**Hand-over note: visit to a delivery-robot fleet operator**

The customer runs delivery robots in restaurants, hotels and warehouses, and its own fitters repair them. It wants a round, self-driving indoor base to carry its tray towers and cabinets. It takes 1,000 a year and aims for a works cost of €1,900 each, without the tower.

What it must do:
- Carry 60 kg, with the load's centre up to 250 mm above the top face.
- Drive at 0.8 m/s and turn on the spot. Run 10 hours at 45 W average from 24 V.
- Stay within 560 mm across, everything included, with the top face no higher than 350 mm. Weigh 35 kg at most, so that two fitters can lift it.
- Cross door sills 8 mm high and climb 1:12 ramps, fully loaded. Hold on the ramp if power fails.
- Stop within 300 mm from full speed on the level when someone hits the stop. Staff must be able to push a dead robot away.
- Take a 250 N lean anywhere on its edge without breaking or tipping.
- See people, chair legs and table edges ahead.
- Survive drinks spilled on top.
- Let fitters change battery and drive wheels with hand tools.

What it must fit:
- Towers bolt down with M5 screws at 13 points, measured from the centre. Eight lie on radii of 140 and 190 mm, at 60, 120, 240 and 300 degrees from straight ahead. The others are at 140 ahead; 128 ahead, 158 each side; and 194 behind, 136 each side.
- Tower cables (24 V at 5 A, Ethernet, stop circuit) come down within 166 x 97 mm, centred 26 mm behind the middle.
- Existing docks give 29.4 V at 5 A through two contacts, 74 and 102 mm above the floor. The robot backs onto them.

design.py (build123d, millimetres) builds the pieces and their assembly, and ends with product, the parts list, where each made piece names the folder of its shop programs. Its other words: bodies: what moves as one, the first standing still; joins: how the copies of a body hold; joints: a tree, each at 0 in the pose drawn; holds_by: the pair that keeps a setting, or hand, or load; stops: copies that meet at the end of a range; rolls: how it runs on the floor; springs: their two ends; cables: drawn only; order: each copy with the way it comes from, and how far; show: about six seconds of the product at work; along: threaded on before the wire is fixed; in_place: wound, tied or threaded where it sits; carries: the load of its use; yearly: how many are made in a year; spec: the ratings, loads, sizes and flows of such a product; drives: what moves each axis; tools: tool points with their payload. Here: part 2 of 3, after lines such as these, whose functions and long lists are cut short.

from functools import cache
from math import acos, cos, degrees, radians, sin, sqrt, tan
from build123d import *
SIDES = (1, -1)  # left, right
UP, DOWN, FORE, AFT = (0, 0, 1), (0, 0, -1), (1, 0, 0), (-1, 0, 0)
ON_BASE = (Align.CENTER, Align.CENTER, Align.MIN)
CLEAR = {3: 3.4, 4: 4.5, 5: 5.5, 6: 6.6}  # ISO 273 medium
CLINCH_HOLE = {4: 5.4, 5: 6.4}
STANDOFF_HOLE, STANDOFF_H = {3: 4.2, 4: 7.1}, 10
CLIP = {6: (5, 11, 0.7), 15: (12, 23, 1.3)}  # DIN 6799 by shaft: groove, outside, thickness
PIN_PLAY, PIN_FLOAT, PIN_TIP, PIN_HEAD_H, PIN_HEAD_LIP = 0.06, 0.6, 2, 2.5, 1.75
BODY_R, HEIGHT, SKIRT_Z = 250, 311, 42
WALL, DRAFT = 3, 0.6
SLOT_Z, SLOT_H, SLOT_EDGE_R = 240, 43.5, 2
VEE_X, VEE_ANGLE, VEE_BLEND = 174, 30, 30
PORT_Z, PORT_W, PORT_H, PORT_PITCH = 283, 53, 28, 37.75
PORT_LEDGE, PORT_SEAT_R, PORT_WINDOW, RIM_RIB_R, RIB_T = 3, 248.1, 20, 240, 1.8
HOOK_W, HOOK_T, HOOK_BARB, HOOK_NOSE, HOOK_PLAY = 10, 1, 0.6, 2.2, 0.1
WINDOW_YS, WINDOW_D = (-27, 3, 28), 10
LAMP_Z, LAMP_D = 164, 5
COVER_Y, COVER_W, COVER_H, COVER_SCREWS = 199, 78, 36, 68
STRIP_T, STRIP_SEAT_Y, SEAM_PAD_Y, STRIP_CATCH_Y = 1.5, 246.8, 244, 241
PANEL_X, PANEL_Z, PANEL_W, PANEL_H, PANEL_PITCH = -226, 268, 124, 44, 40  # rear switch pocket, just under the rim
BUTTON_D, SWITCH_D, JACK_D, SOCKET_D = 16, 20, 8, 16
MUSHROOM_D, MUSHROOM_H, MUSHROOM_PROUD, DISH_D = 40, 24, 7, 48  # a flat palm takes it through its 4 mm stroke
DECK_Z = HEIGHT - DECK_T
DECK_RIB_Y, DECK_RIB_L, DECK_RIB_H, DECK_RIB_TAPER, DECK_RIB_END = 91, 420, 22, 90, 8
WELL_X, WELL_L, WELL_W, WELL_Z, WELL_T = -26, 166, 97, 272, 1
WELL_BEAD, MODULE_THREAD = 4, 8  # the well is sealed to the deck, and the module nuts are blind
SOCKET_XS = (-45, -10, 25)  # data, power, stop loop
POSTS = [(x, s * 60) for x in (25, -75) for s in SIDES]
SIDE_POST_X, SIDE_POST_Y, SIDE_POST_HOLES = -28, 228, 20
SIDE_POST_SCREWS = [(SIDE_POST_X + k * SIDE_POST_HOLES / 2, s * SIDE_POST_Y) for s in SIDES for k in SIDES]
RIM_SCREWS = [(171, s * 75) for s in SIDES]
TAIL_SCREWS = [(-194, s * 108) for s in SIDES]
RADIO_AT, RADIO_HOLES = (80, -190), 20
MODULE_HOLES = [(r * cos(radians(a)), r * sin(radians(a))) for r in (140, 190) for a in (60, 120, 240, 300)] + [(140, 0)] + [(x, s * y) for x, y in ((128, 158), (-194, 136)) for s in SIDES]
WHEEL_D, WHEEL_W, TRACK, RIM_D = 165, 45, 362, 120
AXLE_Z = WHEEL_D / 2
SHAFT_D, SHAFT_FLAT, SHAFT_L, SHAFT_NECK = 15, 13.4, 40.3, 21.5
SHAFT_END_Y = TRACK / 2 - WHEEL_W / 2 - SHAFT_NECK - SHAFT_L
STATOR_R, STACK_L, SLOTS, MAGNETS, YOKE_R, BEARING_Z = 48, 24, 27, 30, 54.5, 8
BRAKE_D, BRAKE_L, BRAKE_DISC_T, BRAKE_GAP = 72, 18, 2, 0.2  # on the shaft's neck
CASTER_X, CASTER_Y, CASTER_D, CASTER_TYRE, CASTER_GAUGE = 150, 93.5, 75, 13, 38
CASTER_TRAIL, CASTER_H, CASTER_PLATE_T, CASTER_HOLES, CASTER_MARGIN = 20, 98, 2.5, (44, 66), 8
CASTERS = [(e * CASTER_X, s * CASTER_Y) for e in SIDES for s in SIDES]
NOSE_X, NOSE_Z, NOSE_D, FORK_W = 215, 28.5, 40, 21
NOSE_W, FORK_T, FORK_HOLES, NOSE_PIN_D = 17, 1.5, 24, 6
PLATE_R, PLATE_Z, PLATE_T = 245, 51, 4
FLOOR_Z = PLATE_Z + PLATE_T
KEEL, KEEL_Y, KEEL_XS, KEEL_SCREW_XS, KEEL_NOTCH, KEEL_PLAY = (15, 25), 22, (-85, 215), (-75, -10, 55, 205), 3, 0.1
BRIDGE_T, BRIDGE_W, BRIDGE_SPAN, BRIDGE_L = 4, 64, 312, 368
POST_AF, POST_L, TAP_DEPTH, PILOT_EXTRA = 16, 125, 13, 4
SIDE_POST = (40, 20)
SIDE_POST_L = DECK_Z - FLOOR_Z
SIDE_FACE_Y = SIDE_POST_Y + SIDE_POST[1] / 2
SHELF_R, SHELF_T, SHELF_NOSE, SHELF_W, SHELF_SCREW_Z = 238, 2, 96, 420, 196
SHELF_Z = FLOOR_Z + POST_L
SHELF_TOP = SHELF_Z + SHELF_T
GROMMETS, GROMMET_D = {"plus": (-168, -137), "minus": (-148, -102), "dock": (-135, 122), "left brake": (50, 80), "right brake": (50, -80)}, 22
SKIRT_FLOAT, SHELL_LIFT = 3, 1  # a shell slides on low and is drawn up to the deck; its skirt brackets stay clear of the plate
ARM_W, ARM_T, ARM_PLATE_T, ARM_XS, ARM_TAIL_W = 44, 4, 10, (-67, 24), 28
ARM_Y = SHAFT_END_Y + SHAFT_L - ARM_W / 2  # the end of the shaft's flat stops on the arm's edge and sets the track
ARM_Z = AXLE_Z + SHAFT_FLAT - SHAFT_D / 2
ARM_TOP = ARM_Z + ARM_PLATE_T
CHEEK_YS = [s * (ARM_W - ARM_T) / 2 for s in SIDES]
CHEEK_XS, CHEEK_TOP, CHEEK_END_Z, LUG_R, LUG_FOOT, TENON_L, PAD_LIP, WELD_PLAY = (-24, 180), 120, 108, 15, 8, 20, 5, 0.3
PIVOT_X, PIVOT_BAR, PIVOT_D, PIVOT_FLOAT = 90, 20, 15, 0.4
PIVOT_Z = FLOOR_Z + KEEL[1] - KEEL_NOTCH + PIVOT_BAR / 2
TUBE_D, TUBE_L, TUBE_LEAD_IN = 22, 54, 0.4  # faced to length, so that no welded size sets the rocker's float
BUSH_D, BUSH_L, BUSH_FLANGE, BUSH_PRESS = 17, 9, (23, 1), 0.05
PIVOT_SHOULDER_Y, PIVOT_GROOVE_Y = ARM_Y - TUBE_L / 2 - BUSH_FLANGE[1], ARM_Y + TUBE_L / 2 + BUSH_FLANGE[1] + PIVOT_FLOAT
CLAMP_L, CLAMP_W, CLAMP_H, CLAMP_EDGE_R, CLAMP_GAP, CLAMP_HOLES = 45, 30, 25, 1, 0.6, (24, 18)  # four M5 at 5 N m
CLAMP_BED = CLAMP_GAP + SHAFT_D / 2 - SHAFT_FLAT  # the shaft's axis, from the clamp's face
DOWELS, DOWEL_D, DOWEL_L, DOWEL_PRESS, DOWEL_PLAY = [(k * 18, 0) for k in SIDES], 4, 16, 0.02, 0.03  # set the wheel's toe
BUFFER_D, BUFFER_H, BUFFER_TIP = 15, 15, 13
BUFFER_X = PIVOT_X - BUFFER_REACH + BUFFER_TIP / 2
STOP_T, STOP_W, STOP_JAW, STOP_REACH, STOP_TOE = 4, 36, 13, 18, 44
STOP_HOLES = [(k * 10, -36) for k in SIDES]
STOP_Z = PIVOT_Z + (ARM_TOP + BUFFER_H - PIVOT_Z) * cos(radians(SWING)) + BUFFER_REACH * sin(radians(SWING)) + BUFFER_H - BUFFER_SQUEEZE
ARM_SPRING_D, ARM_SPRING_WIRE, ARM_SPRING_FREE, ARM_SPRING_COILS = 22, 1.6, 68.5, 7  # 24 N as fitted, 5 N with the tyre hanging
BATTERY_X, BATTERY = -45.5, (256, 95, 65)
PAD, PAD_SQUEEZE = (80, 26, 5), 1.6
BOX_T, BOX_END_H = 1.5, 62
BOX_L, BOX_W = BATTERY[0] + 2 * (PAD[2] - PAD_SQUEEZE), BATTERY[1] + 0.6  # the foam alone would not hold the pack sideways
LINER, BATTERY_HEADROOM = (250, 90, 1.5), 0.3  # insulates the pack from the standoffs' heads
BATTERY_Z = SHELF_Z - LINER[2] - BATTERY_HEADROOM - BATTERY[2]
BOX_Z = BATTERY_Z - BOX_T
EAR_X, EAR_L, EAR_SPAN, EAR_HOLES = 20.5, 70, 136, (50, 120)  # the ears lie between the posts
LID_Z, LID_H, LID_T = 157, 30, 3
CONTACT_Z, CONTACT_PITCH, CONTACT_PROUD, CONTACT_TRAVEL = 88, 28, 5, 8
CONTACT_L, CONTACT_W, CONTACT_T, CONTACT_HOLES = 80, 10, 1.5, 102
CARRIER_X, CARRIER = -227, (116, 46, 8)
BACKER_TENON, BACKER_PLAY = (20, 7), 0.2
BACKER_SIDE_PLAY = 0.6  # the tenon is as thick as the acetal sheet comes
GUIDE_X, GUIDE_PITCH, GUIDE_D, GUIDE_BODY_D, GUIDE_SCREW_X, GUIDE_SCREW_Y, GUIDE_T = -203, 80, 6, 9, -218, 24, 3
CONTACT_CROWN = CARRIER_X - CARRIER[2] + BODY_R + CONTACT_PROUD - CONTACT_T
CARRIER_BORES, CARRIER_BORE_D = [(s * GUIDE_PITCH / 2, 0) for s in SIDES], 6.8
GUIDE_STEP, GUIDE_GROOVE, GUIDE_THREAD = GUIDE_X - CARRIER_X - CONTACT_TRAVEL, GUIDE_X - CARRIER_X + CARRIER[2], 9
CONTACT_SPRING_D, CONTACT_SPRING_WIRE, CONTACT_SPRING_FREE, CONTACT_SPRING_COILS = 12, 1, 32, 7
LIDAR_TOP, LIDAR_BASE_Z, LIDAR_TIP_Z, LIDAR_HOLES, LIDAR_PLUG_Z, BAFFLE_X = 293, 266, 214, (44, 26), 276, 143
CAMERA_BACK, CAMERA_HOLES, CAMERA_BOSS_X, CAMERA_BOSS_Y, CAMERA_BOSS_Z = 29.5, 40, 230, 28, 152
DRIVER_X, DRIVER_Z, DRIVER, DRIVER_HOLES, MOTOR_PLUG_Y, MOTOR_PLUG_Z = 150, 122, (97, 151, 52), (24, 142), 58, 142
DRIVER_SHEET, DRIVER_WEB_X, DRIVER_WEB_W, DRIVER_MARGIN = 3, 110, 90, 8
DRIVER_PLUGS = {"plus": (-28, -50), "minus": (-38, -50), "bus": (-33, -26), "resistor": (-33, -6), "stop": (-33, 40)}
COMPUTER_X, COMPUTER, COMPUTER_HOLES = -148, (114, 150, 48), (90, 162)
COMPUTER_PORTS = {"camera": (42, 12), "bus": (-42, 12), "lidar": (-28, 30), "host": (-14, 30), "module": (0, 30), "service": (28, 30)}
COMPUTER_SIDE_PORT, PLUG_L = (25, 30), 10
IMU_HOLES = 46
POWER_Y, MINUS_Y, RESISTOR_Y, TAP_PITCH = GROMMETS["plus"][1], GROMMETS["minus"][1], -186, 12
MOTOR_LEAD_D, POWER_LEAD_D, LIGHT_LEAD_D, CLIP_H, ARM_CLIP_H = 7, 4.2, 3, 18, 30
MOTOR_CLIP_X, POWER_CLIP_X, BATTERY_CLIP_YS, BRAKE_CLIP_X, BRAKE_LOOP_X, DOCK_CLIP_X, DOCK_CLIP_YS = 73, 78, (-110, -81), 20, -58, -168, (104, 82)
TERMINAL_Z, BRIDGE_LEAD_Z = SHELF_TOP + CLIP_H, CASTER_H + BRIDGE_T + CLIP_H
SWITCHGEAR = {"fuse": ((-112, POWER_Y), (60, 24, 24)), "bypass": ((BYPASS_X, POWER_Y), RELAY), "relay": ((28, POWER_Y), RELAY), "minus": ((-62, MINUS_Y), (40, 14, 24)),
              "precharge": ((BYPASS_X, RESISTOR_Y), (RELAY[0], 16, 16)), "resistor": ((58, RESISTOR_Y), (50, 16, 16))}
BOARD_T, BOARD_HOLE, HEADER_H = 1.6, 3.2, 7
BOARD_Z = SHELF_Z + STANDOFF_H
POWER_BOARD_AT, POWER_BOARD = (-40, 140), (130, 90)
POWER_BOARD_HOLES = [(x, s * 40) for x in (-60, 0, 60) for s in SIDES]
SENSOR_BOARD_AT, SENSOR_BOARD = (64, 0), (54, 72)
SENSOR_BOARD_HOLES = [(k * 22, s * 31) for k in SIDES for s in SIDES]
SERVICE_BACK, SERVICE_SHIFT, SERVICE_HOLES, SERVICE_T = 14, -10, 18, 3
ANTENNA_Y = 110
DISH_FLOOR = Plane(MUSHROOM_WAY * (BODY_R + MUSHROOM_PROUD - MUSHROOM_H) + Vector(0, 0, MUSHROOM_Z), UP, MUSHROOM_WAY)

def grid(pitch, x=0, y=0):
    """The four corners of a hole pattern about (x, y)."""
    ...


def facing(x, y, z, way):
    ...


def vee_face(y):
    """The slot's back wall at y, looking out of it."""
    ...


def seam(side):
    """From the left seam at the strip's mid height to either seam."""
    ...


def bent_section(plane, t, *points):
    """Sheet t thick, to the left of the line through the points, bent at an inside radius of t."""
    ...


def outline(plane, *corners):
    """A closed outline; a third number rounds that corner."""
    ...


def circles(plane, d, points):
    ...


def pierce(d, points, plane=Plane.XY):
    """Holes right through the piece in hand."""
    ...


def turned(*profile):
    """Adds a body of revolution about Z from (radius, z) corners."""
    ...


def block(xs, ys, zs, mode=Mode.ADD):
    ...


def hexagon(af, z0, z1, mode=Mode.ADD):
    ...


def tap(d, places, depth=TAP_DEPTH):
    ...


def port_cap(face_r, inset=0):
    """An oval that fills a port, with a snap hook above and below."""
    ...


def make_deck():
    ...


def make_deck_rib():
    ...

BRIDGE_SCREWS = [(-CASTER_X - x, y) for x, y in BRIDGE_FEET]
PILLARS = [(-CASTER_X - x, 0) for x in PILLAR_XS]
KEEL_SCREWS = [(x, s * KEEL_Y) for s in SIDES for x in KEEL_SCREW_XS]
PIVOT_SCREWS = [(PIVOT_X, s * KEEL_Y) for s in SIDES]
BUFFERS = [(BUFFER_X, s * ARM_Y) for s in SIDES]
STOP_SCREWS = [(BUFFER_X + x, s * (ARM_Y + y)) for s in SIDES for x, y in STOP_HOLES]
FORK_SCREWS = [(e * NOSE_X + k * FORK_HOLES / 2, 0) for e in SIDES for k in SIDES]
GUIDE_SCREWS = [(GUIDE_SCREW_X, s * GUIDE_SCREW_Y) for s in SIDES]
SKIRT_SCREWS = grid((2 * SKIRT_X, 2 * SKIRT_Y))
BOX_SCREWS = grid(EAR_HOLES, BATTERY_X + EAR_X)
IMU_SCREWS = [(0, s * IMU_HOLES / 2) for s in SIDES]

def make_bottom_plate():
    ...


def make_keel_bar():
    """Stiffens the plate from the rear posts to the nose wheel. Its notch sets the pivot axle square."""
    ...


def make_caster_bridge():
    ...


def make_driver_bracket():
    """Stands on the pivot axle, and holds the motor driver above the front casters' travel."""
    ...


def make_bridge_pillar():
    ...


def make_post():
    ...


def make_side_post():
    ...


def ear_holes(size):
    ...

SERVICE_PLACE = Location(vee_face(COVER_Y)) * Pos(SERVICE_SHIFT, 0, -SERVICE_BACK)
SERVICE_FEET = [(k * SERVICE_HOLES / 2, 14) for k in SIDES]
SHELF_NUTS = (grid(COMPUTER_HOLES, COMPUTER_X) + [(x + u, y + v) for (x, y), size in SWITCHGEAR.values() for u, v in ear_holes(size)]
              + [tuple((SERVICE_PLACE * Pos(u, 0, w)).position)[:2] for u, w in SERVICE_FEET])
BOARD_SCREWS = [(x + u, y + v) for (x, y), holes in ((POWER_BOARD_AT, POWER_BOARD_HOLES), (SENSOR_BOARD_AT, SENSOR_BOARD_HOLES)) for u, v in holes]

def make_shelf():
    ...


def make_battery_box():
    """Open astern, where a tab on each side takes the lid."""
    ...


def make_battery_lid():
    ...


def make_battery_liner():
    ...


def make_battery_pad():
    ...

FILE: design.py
def make_service_bracket():
    """Holds the service socket, whose axis is Z, behind the cover."""
    foot = SHELF_TOP - SLOT_Z
    with BuildPart() as bracket:
        extrude(bent_section(Plane.YZ, SERVICE_T, (foot, 22), (foot, -SERVICE_T), (15, -SERVICE_T)), amount=16, both=True)
        pierce(SOCKET_D + 0.3, [(0, 0)])
        pierce(CLEAR[4], SERVICE_FEET, Plane.XZ)
    return bracket.part


# ---- Suspension and nose wheel: built at their height, about their own middle plane ----

@cache
def make_arm_plate():
    """The bed for the motor shaft's flat, with a tail that takes the spring and runs between the buffers."""
    (tail, heel), knee = ARM_XS, CHEEK_XS[0]
    half = [(tail, ARM_TAIL_W / 2, 4), (knee - 12, ARM_TAIL_W / 2, 10), (knee, ARM_W / 2), (heel, ARM_W / 2)]
    with BuildPart() as plate:
        extrude(outline(Plane.XY.offset(ARM_Z), *[(x, -y, *blend) for x, y, *blend in half], *half[::-1]), amount=ARM_PLATE_T, dir=UP)
        pierce(5, grid(CLAMP_HOLES))
        pierce(4, [(BUFFER_X, 0)])
        pierce(DOWEL_D - DOWEL_PRESS, DOWELS)
    return plate.part


@cache
def make_arm_cheek():
    """A rebate takes the arm plate and a tenon the caster pad; between them a lug reaches down round the pivot tube."""
    (tail, nose), heel = CHEEK_XS, ARM_XS[1]
    sole, foot, face = CASTER_H + ARM_T, PIVOT_Z - LUG_R, PIVOT_X + LUG_R
    near, far = CASTER_X - TENON_L / 2, CASTER_X + TENON_L / 2
    lug = [(heel, ARM_Z), (PIVOT_X - LUG_FOOT, foot, LUG_R), (face, foot, LUG_R), (face, sole, 3)]
    tenon = [(near, sole), (near, CASTER_H + 0.5), (far, CASTER_H + 0.5), (far, sole)]
    back = [(nose, CHEEK_END_Z, 4), (face, CHEEK_TOP, 20), (heel, CHEEK_TOP, 20), (tail, CHEEK_END_Z, 4)]
    with BuildPart() as cheek:
        extrude(outline(Plane.XZ, (tail, ARM_TOP), (heel, ARM_TOP), *lug, *tenon, (nose, sole), *back), amount=ARM_T / 2, both=True)
        pierce(TUBE_D + WELD_PLAY, [(PIVOT_X, PIVOT_Z)], Plane.XZ)
    return cheek.part


@cache
def make_pivot_tube():
    """Runs through both cheeks along Z, and takes both bushes in one reamed bore."""
    bore, end = BUSH_D / 2, TUBE_L / 2
    half = [(bore, end - TUBE_LEAD_IN), (bore + TUBE_LEAD_IN, end), (TUBE_D / 2 - 0.5, end), (TUBE_D / 2, end - 0.5)]
    with BuildPart() as tube:
        turned(*half, *[(r, -z) for r, z in half[::-1]])
    return tube.part


@cache
def make_caster_pad():
    """Joins the cheeks' noses. The caster's axis is Z, and Y points outboard."""
    length, width = (pitch + 2 * CASTER_MARGIN for pitch in CASTER_HOLES)
    with BuildPart() as pad:
        block((-length / 2, length / 2), (-width / 2, ARM_Y + ARM_W / 2 + PAD_LIP - CASTER_Y), (0, ARM_T))
        fillet(pad.edges().filter_by(Axis.Z), 5)
        with Locations(*[(0, ARM_Y + y - CASTER_Y) for y in CHEEK_YS]):
            Box(TENON_L + WELD_PLAY, ARM_T + WELD_PLAY, 4 * ARM_T, mode=Mode.SUBTRACT)
        pierce(CLINCH_HOLE[5], grid(CASTER_HOLES))
    return pad.part


def make_pivot_axle():
    """A square bar along Z, with Y up and a journal at each end, which keeps both rockers in line."""
    journal = [((PIVOT_D - PIN_PLAY) / 2, PIVOT_SHOULDER_Y), *clip_end(PIVOT_D, PIVOT_GROOVE_Y)]
    with BuildPart() as axle:
        turned((0, PIVOT_SHOULDER_Y), *journal)
        mirror(about=Plane.XY)
        Box(PIVOT_BAR, PIVOT_BAR, 2 * PIVOT_SHOULDER_Y)
        pierce(6, [(0, y) for _, y in PIVOT_SCREWS], Plane.XZ)
    return axle.part


@cache
def make_shaft_clamp():
    """Draws the motor shaft's flat against the arm; its face stays clear of the arm."""
    with BuildPart() as clamp:
        with BuildSketch(Plane.XZ):
            RectangleRounded(CLAMP_L, CLAMP_H, CLAMP_EDGE_R, align=(Align.CENTER, Align.MAX))
            SlotCenterPoint((0, 0), (0, CLAMP_BED), SHAFT_D, mode=Mode.SUBTRACT)
        extrude(amount=CLAMP_W / 2, both=True)
        pierce(CLEAR[5], grid(CLAMP_HOLES))
        pierce(DOWEL_D + DOWEL_PLAY, DOWELS)
    return clamp.part


@cache
def make_stop_bracket():
    """Stands inboard of the arm's tail, and reaches over it to seat the spring and the top buffer, whose axis is Z."""
    with BuildPart() as bracket:
        extrude(bent_section(Plane.YZ, STOP_T, (-STOP_TOE, FLOOR_Z), (-STOP_REACH, FLOOR_Z), (-STOP_REACH, STOP_Z), (STOP_JAW, STOP_Z)), amount=STOP_W / 2, both=True)
        pierce(4, [(0, 0), *STOP_HOLES])
    return bracket.part


@cache
def make_arm_spring():
    """The buffer at each end centres it."""
    return sleeve(ARM_SPRING_D, ARM_SPRING_D - 2 * ARM_SPRING_WIRE, STOP_Z - ARM_TOP)


@cache
def make_nose_fork():
    cheek, half = NOSE_D - 3, FORK_W / 2
    with BuildPart() as fork:
        extrude(bent_section(Plane.YZ, FORK_T, (half, 0), (half, PLATE_Z), (-half, PLATE_Z), (-half, 0)), amount=NOSE_D, both=True)
        with BuildSketch(Plane.XZ):
            SlotCenterPoint((0, PLATE_Z), (0, NOSE_Z), cheek)
        extrude(amount=FORK_W, both=True, mode=Mode.INTERSECT)
        pierce(CLEAR[4], [(k * FORK_HOLES / 2, 0) for k in SIDES])
        pierce(NOSE_PIN_D, [(0, NOSE_Z)], Plane.XZ)
    return fork.part


def clip_end(d, groove_z):
    """The corners of a pin's end, from its DIN 6799 groove to its chamfered tip."""
    groove, _, clip_t = CLIP[d]
    r, land = (d - PIN_PLAY) / 2, groove_z + clip_t + 0.1
    return [(r, groove_z), (groove / 2, groove_z), (groove / 2, land), (r, land), (r, land + PIN_TIP - 0.5), (r - 0.5, land + PIN_TIP), (0, land + PIN_TIP)]


def headed_pin(d, grip):
    r, head = (d - PIN_PLAY) / 2, d / 2 + PIN_HEAD_LIP
    with BuildPart() as pin:
        turned((0, -PIN_HEAD_H), (head, -PIN_HEAD_H), (head, 0), (r, 0), *clip_end(d, grip + PIN_FLOAT))
    return pin.part


@cache
def make_nose_pin():
    return headed_pin(NOSE_PIN_D, FORK_W)


@cache
def sleeve(outer, bore, length):
    with BuildPart() as tube:
        turned((bore / 2, 0), (outer / 2, 0), (outer / 2, length), (bore / 2, length))
    return tube.part


# ---- Charging contacts and boards ----

def make_contact_bracket():
    with BuildPart() as bracket:
        back = GUIDE_X + GUIDE_T
        extrude(bent_section(Plane.XZ, GUIDE_T, (GUIDE_SCREW_X - 8, FLOOR_Z), (back, FLOOR_Z), (back, CONTACT_Z + 10)), amount=GUIDE_PITCH / 2 + 10, both=True)
        block((GUIDE_SCREW_X - 9, back + 1), (-6, 6), (FLOOR_Z - 1, FLOOR_Z + 8), Mode.SUBTRACT)  # clears the tail fork's screws
        pierce(CLINCH_HOLE[4], GUIDE_SCREWS)
        pierce(CLEAR[4], [(s * GUIDE_PITCH / 2, CONTACT_Z) for s in SIDES], Plane.YZ)
    return bracket.part


@cache
def make_guide_pin():
    with BuildPart() as pin:
        turned((0, 0), (GUIDE_BODY_D / 2, 0), (GUIDE_BODY_D / 2, GUIDE_STEP), ((GUIDE_D - PIN_PLAY) / 2, GUIDE_STEP), *clip_end(GUIDE_D, GUIDE_GROOVE))
        tap(4, [facing(0, 0, 0, DOWN)], GUIDE_THREAD)
    return pin.part


def make_contact_carrier():
    with BuildPart() as carrier:
        with BuildSketch():
            RectangleRounded(*CARRIER[:2], 3)
            with Locations(*[(0, s * CONTACT_PITCH / 2) for s in SIDES]):
                Rectangle(BACKER_TENON[0] + BACKER_PLAY, CARRIER[2] + BACKER_SIDE_PLAY, mode=Mode.SUBTRACT)
        extrude(amount=CARRIER[2])
        pierce(CARRIER_BORE_D, CARRIER_BORES)
        pierce(CLEAR[3], grid((CONTACT_HOLES, CONTACT_PITCH)))
    return carrier.part


@cache
def make_contact_strip():
    leg, toe, crown = CONTACT_L / 2 - CONTACT_T, CARRIER[0] / 2 - 1, CONTACT_CROWN
    with BuildPart() as strip:
        extrude(bent_section(Plane.XZ, CONTACT_T, (-toe, 0), (-leg, 0), (-leg, crown), (leg, crown), (leg, 0), (toe, 0)), amount=CONTACT_W / 2, both=True)
        pierce(CLEAR[3], [(s * CONTACT_HOLES / 2, 0) for s in SIDES])
    return strip.part


@cache
def make_contact_backer():
    """Fills the room behind a strip, which shuts its tenon into the carrier."""
    end, (tenon, depth) = CONTACT_L / 2 - CONTACT_T - 2 * BACKER_PLAY, BACKER_TENON
    half = [(tenon / 2, -depth), (tenon / 2, 0), (end, 0), (end, CONTACT_CROWN, 2)]
    with BuildPart() as backer:
        extrude(outline(Plane.XZ, *half, *[(-x, z, *blend) for x, z, *blend in half[::-1]]), amount=CARRIER[2] / 2, both=True)
    return backer.part


@cache
def make_contact_spring():
    return sleeve(CONTACT_SPRING_D, CONTACT_SPRING_D - 2 * CONTACT_SPRING_WIRE, GUIDE_X - CARRIER_X)


def bare_board(size, holes):
    with BuildPart() as board:
        Box(*size, BOARD_T, align=ON_BASE)
        pierce(BOARD_HOLE, holes)
    return board.part


def make_power_board():
    return bare_board(POWER_BOARD, POWER_BOARD_HOLES)


def make_sensor_board():
    return bare_board(SENSOR_BOARD, SENSOR_BOARD_HOLES)


# ---- Hub motor, bought whole: Z points outboard from the tyre's middle plane, the shaft's flat faces +Y ----

HUB_FACE, HUB_WALL, COVER_SCREW_R = WHEEL_W / 2 - 1.5, 4, 57


@cache
def make_tyre():
    r, half, rim = WHEEL_D / 2, WHEEL_W / 2, RIM_D / 2
    side = [(rim, half - 1), (rim + 10, half - 1), (rim + 11, half), (r, half, 9)]
    with BuildPart() as tyre:
        turned(*[(x, -z, *blend) for x, z, *blend in side], *side[::-1])
    return tyre.part


@cache
def make_motor_hub():
    inside = HUB_FACE - HUB_WALL
    with BuildPart() as hub:
        turned((YOKE_R, -inside), (RIM_D / 2, -inside), (RIM_D / 2, HUB_FACE), (24, HUB_FACE), (22, WHEEL_W / 2), (0, WHEEL_W / 2), (0, inside + 1.5), (13, inside + 1.5), (13, inside),
               (16, inside), (16, BEARING_Z), (21, BEARING_Z), (22, inside), (YOKE_R, inside))
        with Locations((0, 0, -inside)), PolarLocations(COVER_SCREW_R, 6):
            Cylinder(1.5, 9, align=ON_BASE, mode=Mode.SUBTRACT)
    return hub.part


@cache
def make_motor_cover():
    inside = HUB_WALL - HUB_FACE
    with BuildPart() as cover:
        turned((12, -HUB_FACE), (RIM_D / 2, -HUB_FACE), (RIM_D / 2, inside), (21, inside), (21, -BEARING_Z), (16, -BEARING_Z), (16, inside), (12, inside))
        with PolarLocations(COVER_SCREW_R, 6):
            Cylinder(CLEAR[3] / 2, 2 * WHEEL_W, mode=Mode.SUBTRACT)
    return cover.part


@cache
def make_motor_rotor():
    with BuildPart() as rotor:
        with BuildSketch():
            Circle(YOKE_R)
            Circle(YOKE_R - 3, mode=Mode.SUBTRACT)
            with PolarLocations(STATOR_R + 2.5, MAGNETS):
                Rectangle(4, 9)
        extrude(amount=STACK_L / 2, both=True)
    return rotor.part


@cache
def make_motor_stator():
    with BuildPart() as stator:
        with BuildSketch():
            Circle(33)
            with PolarLocations(STATOR_R - 9, SLOTS):
                Rectangle(15, 4)
            with PolarLocations(STATOR_R - 1.5, SLOTS):
                Rectangle(2.5, 8.5)
            Circle(28, mode=Mode.SUBTRACT)
        extrude(amount=STACK_L / 2, both=True)
        turned((9, -2), (29, -2), (29, 2), (9, 2))
    return stator.part


@cache
def make_motor_winding():
    with BuildPart() as winding:
        with PolarLocations(STATOR_R - 8.5, SLOTS):
            Box(10, 7.4, STACK_L + 6)
            Box(10, 4, STACK_L, mode=Mode.SUBTRACT)
        turned((36, -STACK_L / 2 - 4), (39, -STACK_L / 2 - 4), (39, -STACK_L / 2 - 2), (36, -STACK_L / 2 - 2))  # phase links
    return winding.part


@cache
def make_motor_shaft():
    r, end = SHAFT_D / 2, SHAFT_END_Y - TRACK / 2
    with BuildPart() as shaft:
        turned((4, end), (r - 0.5, end), (r, end + 0.5), (r, -BEARING_Z), (9, -BEARING_Z), (9, BEARING_Z), (r, BEARING_Z), (r, BEARING_Z + 9), (0, BEARING_Z + 9), (0, -4), (4, -4))
        block((-r, r), (SHAFT_FLAT - r, r), (end, end + SHAFT_L), Mode.SUBTRACT)
    return shaft.part


@cache
def make_brake_magnet():
    """Keyed to the shaft. Its springs press the armature on the hub's disc unless the coil draws it back."""
    face = -HUB_FACE - BRAKE_DISC_T - BRAKE_GAP
    with BuildPart() as magnet:
        turned((SHAFT_D / 2, face - BRAKE_L), (BRAKE_D / 2, face - BRAKE_L, 1.5), (BRAKE_D / 2, face - 4), (BRAKE_D / 2 - 1, face - 4), (BRAKE_D / 2 - 1, face), (SHAFT_D / 2, face))
    return magnet.part


# ---- Casters and small bought mechanics ----

@cache
def make_caster_plate():
    under = CASTER_H - CASTER_PLATE_T
    with BuildPart() as plate:
        with BuildSketch(Plane.XY.offset(under)):
            RectangleRounded(*(pitch + 2 * CASTER_MARGIN for pitch in CASTER_HOLES), 7)
        extrude(amount=CASTER_PLATE_T)
        turned((0, 79), (9, 79), (9, 82), (6, 82), (6, 90), (22, 90, 2), (22, under), (0, under))  # ball race and king pin
        pierce(CLEAR[5], grid(CASTER_HOLES))
    return plate.part


@cache
def make_caster_body():
    axle = (-CASTER_TRAIL, CASTER_D / 2)
    with BuildPart() as body:
        with BuildSketch(Plane.XZ):
            with Locations(axle):
                Circle(27.5)
            Polygon((2, 23), (15, 62), (15, 78), (-17, 78), (-40, 55), align=None)
        extrude(amount=(CASTER_GAUGE - CASTER_TYRE) / 2 - 0.3, both=True)
        turned((0, 76.5), (20, 76.5, 2), (20, 89.95), (6.05, 89.95), (6.05, 82.05), (9.1, 82.05), (9.1, 78.8), (0, 78.8))
        pierce(8.1, [axle], Plane.XZ)
    return body.part


@cache
def make_caster_wheels():
    r, inner, outer = CASTER_D / 2, (CASTER_GAUGE - CASTER_TYRE) / 2, (CASTER_GAUGE + CASTER_TYRE) / 2
    half = [(4, inner), (r, inner, 5.5), (r, outer, 5.5), (29, outer), (28, outer - 1.5), (9, outer - 1.5), (8, outer), (0, outer)]
    with BuildPart() as wheels:
        turned(*[(x, -z, *blend) for x, z, *blend in half[::-1]], *half)
    return wheels.part


@cache
def make_nose_wheel():
    hub, tread = NOSE_W / 2, NOSE_W / 2 - 0.25
    half = [(NOSE_D / 2, tread, 1.5), (7, tread), (6, hub), (NOSE_PIN_D / 2 + 0.02, hub)]
    with BuildPart() as wheel:
        turned(*[(x, -z, *blend) for x, z, *blend in half[::-1]], *half)
    return wheel.part


@cache
def make_pivot_bush():
    r, (flange, t) = (BUSH_D + BUSH_PRESS) / 2, BUSH_FLANGE
    with BuildPart() as bush:
        turned((PIVOT_D / 2, t - BUSH_L), (r - 0.3, t - BUSH_L), (r, t - BUSH_L + 0.5), (r, 0), (flange / 2, 0), (flange / 2, t), (PIVOT_D / 2, t))
    return bush.part


@cache
def make_buffer():
    with BuildPart() as buffer:
        turned((0, -6), (2, -6), (2, 0), (BUFFER_D / 2, 0), (BUFFER_D / 2, 2), (BUFFER_TIP / 2, BUFFER_H), (0, BUFFER_H))
    return buffer.part


@cache
def make_grommet():
    r = GROMMET_D / 2
    with BuildPart() as grommet:
        turned((r - 2, -2, 0.8), (r + 1, -2, 1), (r + 1, 0), (r, 0), (r, SHELF_T), (r + 2.5, SHELF_T), (r + 2.5, SHELF_T + 2, 1), (r - 2, SHELF_T + 2, 0.8))
    return grommet.part


@cache
def cable_clip(height, d):
    """Holds a cable that runs along X, so high above its sticky foot."""
    with BuildPart() as clip:
        with BuildSketch(Plane.YZ):
            Rectangle(4, height, align=(Align.CENTER, Align.MIN))
            with Locations((0, height)):
                Circle(d / 2 + 1.2)
                Circle(d / 2, mode=Mode.SUBTRACT)
                Rectangle(0.7 * d, d, align=(Align.CENTER, Align.MIN), mode=Mode.SUBTRACT)
        extrude(amount=3, both=True)
        Box(19, 19, 1.5, align=ON_BASE)
    return clip.part


@cache
def make_seam_spacer():
    length = SEAM_PAD_Y - SIDE_FACE_Y
    with BuildPart() as spacer:
        hexagon(5.5, 0, length)
        extrude(circles(Plane.XY, 3, [(0, 0)]), amount=-6)
        extrude(circles(Plane.XY.offset(1), 3, [(0, 0)]), amount=length, mode=Mode.SUBTRACT)
    return spacer.part


# ---- Bought electrics, each with the plugs of its leads ----

def make_lidar():
    base, tip = LIDAR_BASE_Z - LIDAR_TOP, LIDAR_TIP_Z - LIDAR_TOP
    with BuildPart() as lidar:
        with BuildSketch():
            RectangleRounded(60, 60, 8)
        extrude(amount=base)
        turned((0, tip), (25, tip, 2), (29.7, base), (0, base))
        extrude(circles(Plane.YZ.offset(-30), 9, [(s * 7, LIDAR_PLUG_Z - LIDAR_TOP) for s in SIDES]), amount=-PLUG_L)
        extrude(circles(Plane.XY, 3, grid(LIDAR_HOLES)), amount=-8, mode=Mode.SUBTRACT)
    return lidar.part


SONAR_EYES, SONAR_EYE_D, SONAR_SEAT_X, SONAR_BACK_X, SONAR_PLUG_Y = [(s * 13, 0) for s in SIDES], 21, 244, 230, 18


def make_sonar_housing():
    with BuildPart() as housing:
        add(port_cap(BODY_R + 0.3))
        with BuildSketch(Plane.YZ.offset(SONAR_BACK_X)):
            SlotOverall(PORT_W - 2 * PORT_LEDGE - 0.4, PORT_H - 2 * PORT_LEDGE - 0.4)
            with Locations(*[(0, s * PORT_H / 2) for s in SIDES]):
                Rectangle(HOOK_W + 2, 11, mode=Mode.SUBTRACT)
        extrude(amount=PORT_SEAT_R + 0.3 - SONAR_BACK_X)
        extrude(circles(Plane.YZ.offset(SONAR_SEAT_X), 16, SONAR_EYES), amount=10, mode=Mode.SUBTRACT)
        extrude(circles(Plane.YZ.offset(SONAR_SEAT_X + 4.6), SONAR_EYE_D, SONAR_EYES), amount=10, mode=Mode.SUBTRACT)
        block((SONAR_BACK_X, SONAR_BACK_X + 5), (SONAR_PLUG_Y, PORT_W), (-5, 5), Mode.SUBTRACT)  # its socket is sunk in the side
    return housing.part


@cache
def make_sonar_transducer():
    with BuildPart() as transducer:
        turned((0, 0), (8, 0), (8, 4.6), (SONAR_EYE_D / 2, 4.6), (SONAR_EYE_D / 2, 6.3, 0.5), (8.3, 6.3), (8, 5.2), (0, 5.2))
    return transducer.part

def make_depth_camera():
    with BuildPart() as camera:
        with BuildSketch(Plane.XY.offset(-CAMERA_BACK)):
            RectangleRounded(72, 17, 4)
        extrude(amount=20)
        extrude(circles(Plane.XY.offset(-0.8), WINDOW_D - 0.8, [(y, 0) for y in WINDOW_YS]), amount=-10)
        block((36, 36 + PLUG_L), (-3, 3), (-24, -14))
        extrude(circles(Plane.XY.offset(-CAMERA_BACK), 3, [(s * CAMERA_HOLES / 2, 0) for s in SIDES]), amount=8, mode=Mode.SUBTRACT)
    return camera.part


def make_status_lamp():
    with BuildPart() as lamp:
        turned((0, 0), (2.9, 0), (2.9, 1), (LAMP_D / 2, 1), (LAMP_D / 2, 8.6, 2.4), (0, 8.6))
        for s in SIDES:
            block((s, s * 1.5), (-0.25, 0.25), (-4, 0))
    return lamp.part


def make_battery():
    with BuildPart() as battery:
        Box(*BATTERY, align=ON_BASE)
        fillet(battery.edges(), 4)
        with Locations((-BATTERY[0] / 2, 0, BRIDGE_LEAD_Z - BATTERY_Z)):
            with Locations((0, -20)):
                Box(2 * PLUG_L, 21, 10)  # XT90
    return battery.part


def finned_case(size, flange, holes, fins):
    """A case on a mounting flange, with cooling grooves in its top between the two x of fins."""
    with BuildPart() as case:
        with BuildSketch():
            RectangleRounded(*size[:2], 3)
        extrude(amount=size[2])
        Box(size[0] - 6, flange, 2, align=ON_BASE)
        pierce(CLEAR[4], grid(holes))
        with Locations(*[(x, 0, size[2]) for x in range(*fins, 8)]):
            Box(5, size[1], 16, mode=Mode.SUBTRACT)
    return case.part


def make_motor_driver():
    with BuildPart() as driver:
        add(finned_case((DRIVER[0], DRIVER[1] - 19, DRIVER[2]), DRIVER[1], DRIVER_HOLES, (-14, 44)))
        with Locations(*[(x, y, DRIVER[2]) for x, y in DRIVER_PLUGS.values()]):
            Box(9, 14, PLUG_L, align=ON_BASE)
        with Locations(*[(-DRIVER[0] / 2, s * MOTOR_PLUG_Y, MOTOR_PLUG_Z - DRIVER_Z) for s in SIDES]):
            Box(2 * PLUG_L, 10, 26)
    return driver.part


def make_computer():
    with BuildPart() as computer:
        add(finned_case(COMPUTER, COMPUTER_HOLES[1] + 12, COMPUTER_HOLES, (-48, 49)))
        with Locations(*[(COMPUTER[0] / 2, y, z) for y, z in COMPUTER_PORTS.values()]):
            Box(2 * PLUG_L, 13, 9)
        with Locations(*[(COMPUTER_SIDE_PORT[0], s * COMPUTER[1] / 2, COMPUTER_SIDE_PORT[1]) for s in SIDES]):
            Box(13, 2 * PLUG_L, 9)
    return computer.part


def eared_case(size):
    with BuildPart() as case:
        Box(*size, align=ON_BASE)
        chamfer(case.edges().group_by(Axis.Z)[-1], 1.5)
        with BuildSketch():
            SlotOverall(size[1] + 24, 12, rotation=90)
        extrude(amount=2)
        pierce(CLEAR[4], ear_holes(size))
    return case.part


@cache
def switchgear(kind):
    """Fuse holder, relay or minus block: a heavy terminal at each end and two light ones on top."""
    size = SWITCHGEAR[kind][1]
    with BuildPart() as gear:
        add(eared_case(size))
        with Locations((0, 0, TERMINAL_Z - SHELF_TOP)):
            Box(size[0] + PLUG_L, 9, 7)
        with Locations((0, 0, size[2])):
            Box(TAP_PITCH + 8, 8, PLUG_L)
    return gear.part


def make_braking_resistor():
    size = SWITCHGEAR["resistor"][1]
    with BuildPart() as resistor:
        add(eared_case(size))
        with Locations((size[0] / 2, 0, size[2] / 2)):
            Box(PLUG_L, 8, 6)
    return resistor.part


def make_precharge_resistor():
    size = SWITCHGEAR["precharge"][1]
    with BuildPart() as resistor:
        add(eared_case(size))
        with Locations((0, 0, size[2] / 2)):
            Box(size[0] + PLUG_L, 9, 6)
    return resistor.part


def make_inertial_unit():
    with BuildPart() as unit:
        add(eared_case((IMU_HOLES - 12, IMU_HOLES - 12, 14)))
        block((6, 12), (2, 14), (13, 18))
    return unit.part


def make_radio():
    with BuildPart() as radio:
        with BuildSketch():
            RectangleRounded(50, 34, 3)
        extrude(amount=-16)
        block((-31, -25), (-6, 6), (-12, -4))
        extrude(circles(Plane.XZ.offset(-17), 6, [(s * 8, -8) for s in SIDES]), amount=-6)
        extrude(circles(Plane.XY, 4, [(s * RADIO_HOLES / 2, 0) for s in SIDES]), amount=-8, mode=Mode.SUBTRACT)
    return radio.part


@cache
def make_antenna():
    with BuildPart() as antenna:
        Box(60, 16, 0.6, align=ON_BASE)
        Box(6, 4, 3, align=ON_BASE)
    return antenna.part


def panel_button(*head):
    r = BUTTON_D / 2
    with BuildPart() as button:
        turned((0, -28), (r - 1, -28), (r - 1, -12), (r, -12), (r, 0), *head)
    return button.part


def make_stop_button():
    return panel_button((11, 0), (11, 7), (6, 8), (6, 14), (MUSHROOM_D / 2, 16), (MUSHROOM_D / 2, MUSHROOM_H, 5), (0, MUSHROOM_H))


def make_release_button():
    return panel_button((10, 0), (9.5, 2), (6.5, 2), (6.5, 3.5, 1), (0, 3.5))


def make_main_switch():
    r = SWITCH_D / 2
    with BuildPart() as switch:
        turned((0, -18), (r - 1, -18), (r - 1, -12), (r, -12), (r, 0), (12, 0), (11.5, 2), (0, 2))
        extrude(outline(Plane.XZ, (-7, 2), (7, 2), (7, 6), (0, 3.5), (-7, 3)), amount=5.5, both=True)
        for s in SIDES:
            block((s * 3.6, s * 4.4), (-3, 3), (-26, -18))
    return switch.part


def make_charge_socket():
    with BuildPart() as socket:
        turned((0, -13), (3.25, -13), (3.25, -8), (JACK_D / 2, -8), (JACK_D / 2, 0), (5, 0), (5, 2), (2.85, 2), (2.85, -9), (1, -9), (1, 1), (0, 1))
    return socket.part


def panel_socket(poles, live=False):
    """A keyed round socket for a 16 mm panel hole. A live one has sleeves sunk in an insulator in place of pins."""
    r = SOCKET_D / 2
    with BuildPart() as socket:
        turned((0, -14), (r - 2, -14), (r - 2, -10), (r, -10), (r, 0), (9.5, 0), (9.5, 1.5), (r, 1.5), (r, 6), (6.2, 6), (6.2, -3), (0, -3))
        if live:
            turned((0, -3), (5.2, -3), (5.2, 4), (0, 4))
        with Locations((0, 0, -3)), PolarLocations(3.5, poles):
            Cylinder(0.6, 7, align=ON_BASE, mode=Mode.SUBTRACT if live else Mode.ADD)
        block((-1, 1), (5, 7), (-3, 6))
    return socket.part


@cache
def make_socket_cap():
    with BuildPart() as cap:
        turned((0, 6), (SOCKET_D / 2, 6), (SOCKET_D / 2, 2), (9.5, 2), (9.5, 11, 1), (0, 11))
    return cap.part


def make_loop_plug():
    """Closes the stop loop until a module's button is plugged in."""
    r = SOCKET_D / 2
    with BuildPart() as plug:
        turned((0, -3), (4.8, -3), (4.8, 6), (r, 6), (r, 2), (9.2, 2), (9.2, 10), (7.5, 10), (7.5, 20, 2), (0, 20))
        with Locations((0, 0, -3)), PolarLocations(3.5, 4):
            Cylinder(0.6, 8, align=ON_BASE, mode=Mode.SUBTRACT)
    return plug.part


@cache
def make_ring_terminal():
    with BuildPart() as terminal:
        with BuildSketch():
            SlotCenterPoint((4, 0), (0, 0), 6)
        extrude(amount=0.8)
        block((7, 14), (-2, 2), (0, 4))
        pierce(3.2, [(0, 0)])
    return terminal.part


# ---- Fasteners ----

def shank(d, length):
    return [(0, -length), (0.39 * d, -length), (d / 2, 0.11 * d - length)]


@cache
def cap_screw(d, length):
    head, key = {4: (7, 3), 5: (8.5, 4), 6: (10, 5)}[d]
    with BuildPart() as screw:
        turned(*shank(d, length), (d / 2, 0), (head / 2, 0), (head / 2, 0.9 * d), (0.45 * head, d), (0, d))
        hexagon(key, 0.45 * d, d, Mode.SUBTRACT)
    return screw.part


@cache
def button_screw(d, length):
    r, h = 0.95 * d, 0.55 * d
    with BuildPart() as screw:
        with BuildSketch(Plane.XZ):
            with BuildLine():
                Polyline((0.41 * r, h), (0, h), *shank(d, length), (d / 2, 0), (r, 0), (r, 0.15 * h))
                RadiusArc((r, 0.15 * h), (0.41 * r, h), -1.3 * r)
            make_face()
        revolve(axis=Axis.Z)
        hexagon({3: 2, 4: 2.5, 5: 3}[d], 0.4 * h, h, Mode.SUBTRACT)
    return screw.part


@cache
def sunk_screw(d, length):
    with BuildPart() as screw:
        turned(*shank(d, length), (d / 2, -0.62 * d), (1.12 * d, 0), (0, 0))
        hexagon({3: 2, 4: 2.5}[d], -0.44 * d, 0, Mode.SUBTRACT)
    return screw.part


@cache
def pan_screw(d, length, pointed=False):
    r, h = {3: (2.8, 2.4), 3.5: (3.3, 2.9)}[d]
    tip = [(0, -length), (0.1 * d, -length), (d / 2, 0.8 * d - length)] if pointed else shank(d, length)
    with BuildPart() as screw:
        turned(*tip, (d / 2, 0), (r, 0), (r, h, 0.45 * h), (0, h))
        with Locations((0, 0, h)):
            Box(d, 0.2 * d, 1.1 * h, mode=Mode.SUBTRACT)
            Box(0.2 * d, d, 1.1 * h, mode=Mode.SUBTRACT)
    return screw.part


@cache
def set_screw(d, length):
    with BuildPart() as screw:
        turned(*shank(d, length), (d / 2, 0), (0, 0))
        hexagon(d / 2, -0.39 * length, 0, Mode.SUBTRACT)
    return screw.part


@cache
def hex_nut(d, af, height):
    with BuildPart() as nut:
        turned((d / 2, 0), (af / 2 - 0.05, 0), (0.6 * af, 0.06 * af), (0.6 * af, height - 0.06 * af), (af / 2 - 0.05, height), (d / 2, height))
        hexagon(af, 0, height, Mode.INTERSECT)
    return nut.part


@cache
def lock_nut(d):
    af, flats, height = {3: (5.5, 2.4, 4), 5: (8, 4.7, 6.2)}[d]
    with BuildPart() as nut:
        add(hex_nut(d, af, flats))
        turned((d / 2, flats), (0.47 * af, flats), (0.47 * af, height - 0.6), (0.4 * af, height), (d / 2, height))
    return nut.part


@cache
def clinch_nut(d):
    body, height = {4: (7.9, 2), 5: (8.7, 2)}[d]
    with BuildPart() as nut:
        turned((d / 2, -0.9), (CLINCH_HOLE[d] / 2, -0.9), (CLINCH_HOLE[d] / 2, 0), (body / 2, 0), (body / 2, height), (d / 2, height))
    return nut.part


@cache
def make_module_nut():
    """Closed at its far end, so that neither liquid nor swarf gets through the deck."""
    with BuildPart() as nut:
        add(clinch_nut(5))
        turned((2.5, 2), (3.3, 2), (3.3, MODULE_THREAD + 2), (0, MODULE_THREAD + 3), (0, MODULE_THREAD + 2), (2.5, MODULE_THREAD + 1))
    return nut.part


@cache
def make_dowel():
    with BuildPart() as dowel:
        Cylinder(DOWEL_D / 2, DOWEL_L, align=ON_BASE)
        chamfer(dowel.edges().filter_by(GeomType.CIRCLE), DOWEL_D / 10)
    return dowel.part


@cache
def make_insert():
    with BuildPart() as insert:
        turned((1.5, -4), (2, -4), (2, 0), (1.5, 0))
    return insert.part


@cache
def e_clip(shaft):
    """Open toward +X."""
    groove, outside, t = CLIP[shaft]
    with BuildPart() as clip:
        turned((groove / 2, 0), (outside / 2, 0), (outside / 2, t), (groove / 2, t))
        block((0, outside), (-0.42 * groove, 0.42 * groove), (0, t), Mode.SUBTRACT)
    return clip.part


# ---- Where the pieces go ----

def above(z, points):
    return [Pos(x, y, z) for x, y in points]


def below(z, points):
    return [Pos(x, y, z) * Rot(180, 0, 0) for x, y in points]


def across(x, y, z, side):
    """Z outboard on that side, X down."""
    return Location(Plane((x, side * y, z), x_dir=DOWN, z_dir=(0, side, 0)))


def astern(x, y, z):
    """Z to the rear, X to the left."""
    return Location(Plane((x, y, z), x_dir=(0, 1, 0), z_dir=AFT))


FLIP, ATHWART = Rot(180, 0, 0), Rot(0, 0, 90)
HUBS = [Location(Plane((0, s * TRACK / 2, AXLE_Z), x_dir=(-s, 0, 0), z_dir=(0, s, 0))) for s in SIDES]
HUB_BEARINGS = [hub * Pos(0, 0, z) for hub in HUBS for z in (BEARING_Z, -BEARING_Z - 9)]
ARMS = [Pos(0, s * ARM_Y, 0) for s in SIDES]
CASTER_PADS = [Pos(CASTER_X, s * CASTER_Y, CASTER_H) * Rot(0, 0, 90 - 90 * s) for s in SIDES]
STOP_BRACKETS = [Pos(BUFFER_X, s * ARM_Y) * Rot(0, 0, 90 - 90 * s) for s in SIDES]
CASTER_SCREWS = [p for x, y in CASTERS for p in grid(CASTER_HOLES, x, y)]
NOSE_PINS = [Pos(e * NOSE_X, -FORK_W / 2, NOSE_Z) * Rot(-90, 0, -90) for e in SIDES]  # the second is under the tail
SKIRT_BRACKETS = [Pos(x, y, FLOOR_Z + SKIRT_FLOAT) * Rot(0, 0, 0 if x > 0 else 180) for x, y in SKIRT_SCREWS]
SHELL_BRACKETS = [p * Rot(0, 0, 180) for p in below(DECK_Z, TAIL_SCREWS)]
RIM_BRACKETS = below(DECK_Z, RIM_SCREWS)
LID_PLACE = astern(BATTERY_X - BOX_L / 2, 0, LID_Z)
LID_SCREWS = [LID_PLACE * Pos(s * EAR_HOLES[1] / 2, 0) for s in SIDES]
COVER_PLACE = Location(vee_face(COVER_Y))
GUIDES = [astern(GUIDE_X, s * GUIDE_PITCH / 2, CONTACT_Z) for s in SIDES]
CARRIER_PLACE = astern(CARRIER_X, 0, CONTACT_Z)
CONTACTS = [CARRIER_PLACE * Pos(0, s * CONTACT_PITCH / 2, CARRIER[2]) for s in SIDES]
CONTACT_BOLTS = [CARRIER_PLACE * Pos(x, y) for x, y in grid((CONTACT_HOLES, CONTACT_PITCH))]
STOP_BUTTON = Location(DISH_FLOOR)
RELEASE_BUTTON, MAIN_SWITCH, CHARGE_SOCKET = (astern(PANEL_X, y, PANEL_Z) for y in (0, -PANEL_PITCH, PANEL_PITCH))
WELL_SOCKETS = above(WELL_Z + WELL_T, [(x, 0) for x in SOCKET_XS])
RADIO_PLACE = Pos(*RADIO_AT, DECK_Z) * Rot(0, 0, -VEE_ANGLE)
ANTENNAS = [Location(vee_face(s * ANTENNA_Y)) * Pos(0, 0, -WALL) * FLIP for s in SIDES]

if __name__ == "__main__":
    assembly = Compound(children=[
        Pos(0, 0, PLATE_Z) * make_bottom_plate(),  # Bottom plate-1
        *[p * lock_nut(5) for p in below(PLATE_Z, BRIDGE_SCREWS)],  # Bridge nut
        Pos(-CASTER_X, 0, FLOOR_Z) * Rot(0, 0, 180) * make_caster_bridge(),  # Caster bridge-1
        *[p * button_screw(5, 16) for p in above(FLOOR_Z + BRIDGE_T, BRIDGE_SCREWS)],  # Bridge screw
        *[p * make_bridge_pillar() for p in above(FLOOR_Z, PILLARS)],  # Bridge pillar
        *[p * button_screw(5, 12) for p in below(PLATE_Z, PILLARS) + above(CASTER_H + BRIDGE_T, PILLARS)],  # Pillar screw
        *[p * make_caster_plate() for p in above(0, CASTERS)],  # Caster plate
        *[p * make_caster_body() for p in above(0, CASTERS)],  # Caster body
        *[across(x - CASTER_TRAIL, y, CASTER_D / 2, 1) * make_caster_wheels() for x, y in CASTERS],  # Caster wheels
        *[p * clinch_nut(5) for p in above(CASTER_H + BRIDGE_T, CASTER_SCREWS)],  # Caster nut
        *[p * button_screw(5, 10) for p in below(CASTER_H - CASTER_PLATE_T, CASTER_SCREWS)],  # Caster screw
        *[Pos(e * NOSE_X, 0, 0) * make_nose_fork() for e in SIDES],  # Nose fork
        *[across(e * NOSE_X, 0, NOSE_Z, 1) * make_nose_wheel() for e in SIDES],  # Nose wheel
        *[p * make_nose_pin() for p in NOSE_PINS],  # Nose pin
        *[p * Pos(0, 0, FORK_W + PIN_FLOAT + 0.05) * e_clip(NOSE_PIN_D) for p in NOSE_PINS],  # Nose clip
        *[p * button_screw(4, 6) for p in below(PLATE_Z - FORK_T, FORK_SCREWS)],  # Fork screw

        *[p * make_tyre() for p in HUBS],  # Tyre
        *[p * make_motor_hub() for p in HUBS],  # Motor hub
        *[p * make_motor_cover() for p in HUBS],  # Motor cover
        *[p * make_motor_rotor() for p in HUBS],  # Motor rotor
        *[p * make_motor_stator() for p in HUBS],  # Motor stator
        *[p * make_motor_winding() for p in HUBS],  # Motor winding
        *[p * make_motor_shaft() for p in HUBS],  # Motor shaft
        *[p * Pos(0, 0, -3.6) * sleeve(52, 26, 1.6) for p in HUBS],  # Encoder board
        *[p * Pos(0, 0, -BEARING_Z) * sleeve(42, 33, 3) for p in HUBS],  # Encoder ring
        *[p * sleeve(20.4, SHAFT_D, 9) for p in HUB_BEARINGS],  # Hub bearing inner
        *[p * sleeve(32, 20.5, 9) for p in HUB_BEARINGS],  # Hub bearing outer
        *[p * Rot(0, 0, a) * Pos(COVER_SCREW_R, 0, -HUB_FACE) * FLIP * button_screw(3, 10) for p in HUBS for a in range(0, 360, 60)],  # Hub screw
        *[p * make_brake_magnet() for p in HUBS],  # Brake magnet
        *[p * Pos(0, 0, -HUB_FACE - BRAKE_DISC_T) * sleeve(BRAKE_D, 24, BRAKE_DISC_T) for p in HUBS],  # Brake disc

        *[Pos(0, s * KEEL_Y, FLOOR_Z) * make_keel_bar() for s in SIDES],  # Keel bar
        *[p * cap_screw(5, 16) for p in below(PLATE_Z, KEEL_SCREWS)],  # Keel screw
        Pos(PIVOT_X, 0, PIVOT_Z) * Rot(90, 0, 0) * make_pivot_axle(),  # Pivot axle-1
        *[p * cap_screw(6, 35) for p in below(PLATE_Z, PIVOT_SCREWS)],  # Pivot screw
        *[across(PIVOT_X, PIVOT_GROOVE_Y + 0.05, PIVOT_Z, s) * e_clip(PIVOT_D) for s in SIDES],  # Pivot clip
        *[p * make_arm_plate() for p in ARMS],  # Arm plate
        *[p * Pos(0, y) * make_arm_cheek() for p in ARMS for y in CHEEK_YS],  # Arm cheek
        *[p * make_caster_pad() for p in CASTER_PADS],  # Caster pad
        *[across(PIVOT_X, ARM_Y, PIVOT_Z, s) * make_pivot_tube() for s in SIDES],  # Pivot tube
        *[p * across(PIVOT_X, TUBE_L / 2, PIVOT_Z, s) * make_pivot_bush() for p in ARMS for s in SIDES],  # Pivot bush
        *[p * q * make_dowel() for p in ARMS for q in above(ARM_Z - DOWEL_L / 2, DOWELS)],  # Clamp dowel
        *[p * Pos(0, 0, ARM_Z - CLAMP_GAP) * make_shaft_clamp() for p in ARMS],  # Shaft clamp
        *[p * q * cap_screw(5, 35) for p in ARMS for q in below(ARM_Z - CLAMP_GAP - CLAMP_H, grid(CLAMP_HOLES))],  # Clamp screw
        *[p * make_stop_bracket() for p in STOP_BRACKETS],  # Stop bracket
        *[p * button_screw(4, 10) for p in below(PLATE_Z, STOP_SCREWS)],  # Stop screw
        *[p * make_buffer() for p in above(FLOOR_Z, BUFFERS) + below(STOP_Z, BUFFERS) + above(ARM_TOP, BUFFERS)],  # Buffer
        *[p * make_arm_spring() for p in above(ARM_TOP, BUFFERS)],  # Arm spring
        *[p * Pos(0, 0, ARM_TOP) * ATHWART * cable_clip(ARM_CLIP_H, LIGHT_LEAD_D) for p in ARMS],  # Arm cable clip

        Pos(BATTERY_X, 0, BOX_Z) * make_battery_box(),  # Battery box-1
        *[p * clinch_nut(4) for p in below(SHELF_Z - BOX_T, BOX_SCREWS) + [q * Pos(0, 0, -BOX_T) * FLIP for q in LID_SCREWS]],  # Box nut
        *[p * button_screw(4, 8) for p in above(SHELF_TOP, BOX_SCREWS) + [q * Pos(0, 0, LID_T) for q in LID_SCREWS]],  # Box screw
        *[LID_PLACE * Pos(0, 0, -z) * make_battery_pad() for z in (BOX_L, PAD[2])],  # Battery pad
        Pos(BATTERY_X, 0, SHELF_Z - LINER[2]) * make_battery_liner(),  # Battery liner-1
        Pos(BATTERY_X, 0, BATTERY_Z) * make_battery(),  # Battery-1
        LID_PLACE * make_battery_lid(),  # Battery lid-1
        *[Pos(MOTOR_CLIP_X, s * (BOX_W / 2 + BOX_T), MOTOR_PLUG_Z) * Rot(-90 * s, 0, 0) * cable_clip(MOTOR_PLUG_Y - BOX_W / 2 - BOX_T, MOTOR_LEAD_D) for s in SIDES],  # Motor cable clip

        Location() * make_contact_bracket(),  # Contact bracket-1
        *[p * clinch_nut(4) for p in above(FLOOR_Z + GUIDE_T, GUIDE_SCREWS)],  # Guide nut
        *[p * make_guide_pin() for p in GUIDES],  # Guide pin
        *[p * button_screw(4, 10) for p in [g * Pos(0, 0, -GUIDE_T) * FLIP for g in GUIDES] + below(PLATE_Z, GUIDE_SCREWS)],  # Guide screw
        *[p * make_contact_spring() for p in GUIDES],  # Contact spring
        *[p * Pos(0, 0, GUIDE_GROOVE) * Rot(0, 0, 180 * (k == 0)) * e_clip(GUIDE_D) for k, p in enumerate(GUIDES)],  # Guide clip
        CARRIER_PLACE * make_contact_carrier(),  # Contact carrier-1
        *[p * make_contact_backer() for p in CONTACTS],  # Contact backer
        *[p * make_contact_strip() for p in CONTACTS],  # Contact strip
        *[p * Pos(0, 0, CARRIER[2] + CONTACT_T) * button_screw(3, 16) for p in CONTACT_BOLTS],  # Contact screw
        *[p * FLIP * Pos(0, 0, 0.5) * make_ring_terminal() for p in CONTACT_BOLTS[:2]],  # Ring terminal
        *[p * FLIP * sleeve(7, 3.2, 0.5) for p in CONTACT_BOLTS],  # Contact washer
        *[p * FLIP * Pos(0, 0, 0.5 + 0.8 * (k < 2)) * lock_nut(3) for k, p in enumerate(CONTACT_BOLTS)],  # Contact nut

        *[p * make_post() for p in above(FLOOR_Z, POSTS) + below(SHELF_TOP + POST_L, POSTS)],  # Post
        *[p * set_screw(6, 25) for p in above(SHELF_Z + SHELF_T / 2 + 12.5, POSTS)],  # Post stud
        *[Pos(SIDE_POST_X, 0, 0) * seam(s) * Pos(0, SIDE_POST_Y, -SIDE_POST_L / 2) * make_side_post() for s in SIDES],  # Side post
        *[p * button_screw(4, 12) for p in below(PLATE_Z, POSTS + SIDE_POST_SCREWS)],  # Post screw
        Pos(0, 0, SHELF_Z) * make_shelf(),  # Shelf-1
        *[p * clinch_nut(4) for p in below(SHELF_Z, SHELF_NUTS)],  # Shelf nut
        *[p * button_screw(4, 8) for p in above(SHELF_TOP + 2, SHELF_NUTS[:-2]) + above(SHELF_TOP + SERVICE_T, SHELF_NUTS[-2:])],  # Shelf screw
        *[across(SIDE_POST_X, SIDE_FACE_Y - SIDE_POST[1] - SHELF_T, SHELF_SCREW_Z, s) * FLIP * clinch_nut(4) for s in SIDES],  # Tab nut
        *[across(SIDE_POST_X, SIDE_FACE_Y, SHELF_SCREW_Z, s) * button_screw(4, 25) for s in SIDES],  # Tab screw
        *[p * make_grommet() for p in above(SHELF_Z, GROMMETS.values())],  # Grommet

        Location() * make_driver_bracket(),  # Driver bracket-1
        *[p * cap_screw(6, 12) for p in above(PIVOT_Z + PIVOT_BAR / 2 + DRIVER_SHEET, PIVOT_SCREWS)],  # Driver bracket screw
        *[p * clinch_nut(4) for p in below(DRIVER_Z - DRIVER_SHEET, grid(DRIVER_HOLES, DRIVER_X))],  # Driver nut
        Pos(DRIVER_X, 0, DRIVER_Z) * make_motor_driver(),  # Motor driver-1
        *[p * cap_screw(4, 8) for p in above(DRIVER_Z + 2, grid(DRIVER_HOLES, DRIVER_X))],  # Driver screw
        Pos(COMPUTER_X, 0, SHELF_TOP) * make_computer(),  # Computer-1
        *[p * sleeve(STANDOFF_HOLE[4], 4, STANDOFF_H) for p in above(SHELF_Z, IMU_SCREWS)],  # Inertial standoff
        Pos(0, 0, BOARD_Z) * make_inertial_unit(),  # Inertial unit-1
        *[p * button_screw(4, 8) for p in above(BOARD_Z + 2, IMU_SCREWS)],  # Inertial screw
        *[Pos(POWER_CLIP_X, y, SHELF_TOP) * cable_clip(CLIP_H, POWER_LEAD_D) for y in (POWER_Y, MINUS_Y)],  # Power cable clip
        *[Pos(GROMMETS[pole][0], y, CASTER_H + BRIDGE_T) * ATHWART * cable_clip(CLIP_H, POWER_LEAD_D) for pole, y in zip(("plus", "minus"), BATTERY_CLIP_YS)],  # Power cable clip
        *[Pos(DOCK_CLIP_X, y, CASTER_H + BRIDGE_T) * cable_clip(CLIP_H, LIGHT_LEAD_D) for y in DOCK_CLIP_YS],  # Light cable clip
        *[Pos(BRAKE_CLIP_X, GROMMETS[f"{hand} brake"][1], SHELF_Z) * FLIP * cable_clip(CLIP_H, LIGHT_LEAD_D) for hand in ("left", "right")],  # Light cable clip
        Pos(*SWITCHGEAR["fuse"][0], SHELF_TOP) * switchgear("fuse"),  # Main fuse-1
        *[Pos(*SWITCHGEAR[kind][0], SHELF_TOP) * switchgear("relay") for kind in ("bypass", "relay")],  # Drive relay
        Pos(*SWITCHGEAR["precharge"][0], SHELF_TOP) * make_precharge_resistor(),  # Precharge resistor-1
        Pos(*SWITCHGEAR["minus"][0], SHELF_TOP) * switchgear("minus"),  # Minus terminal block-1
        Pos(*SWITCHGEAR["resistor"][0], SHELF_TOP) * make_braking_resistor(),  # Braking resistor-1
        *[p * sleeve(STANDOFF_HOLE[3], 3, STANDOFF_H) for p in above(SHELF_Z, BOARD_SCREWS)],  # Board standoff
        Pos(*POWER_BOARD_AT, BOARD_Z) * make_power_board(),  # Power board-1
        Pos(*SENSOR_BOARD_AT, BOARD_Z) * make_sensor_board(),  # Sensor board-1
        *[p * pan_screw(3, 6) for p in above(BOARD_Z + BOARD_T, BOARD_SCREWS)],  # Board screw
        SERVICE_PLACE * make_service_bracket(),  # Service bracket-1
        SERVICE_PLACE * panel_socket(5),  # Service socket-1

        Pos(0, 0, DECK_Z) * make_deck(),  # Deck-1
        *[Pos(0, s * DECK_RIB_Y, DECK_Z) * make_deck_rib() for s in SIDES],  # Deck rib
        *[p * make_module_nut() for p in below(DECK_Z, MODULE_HOLES)],  # Module nut
        *[p * sunk_screw(4, 12) for p in above(HEIGHT, POSTS + SIDE_POST_SCREWS)],  # Deck screw
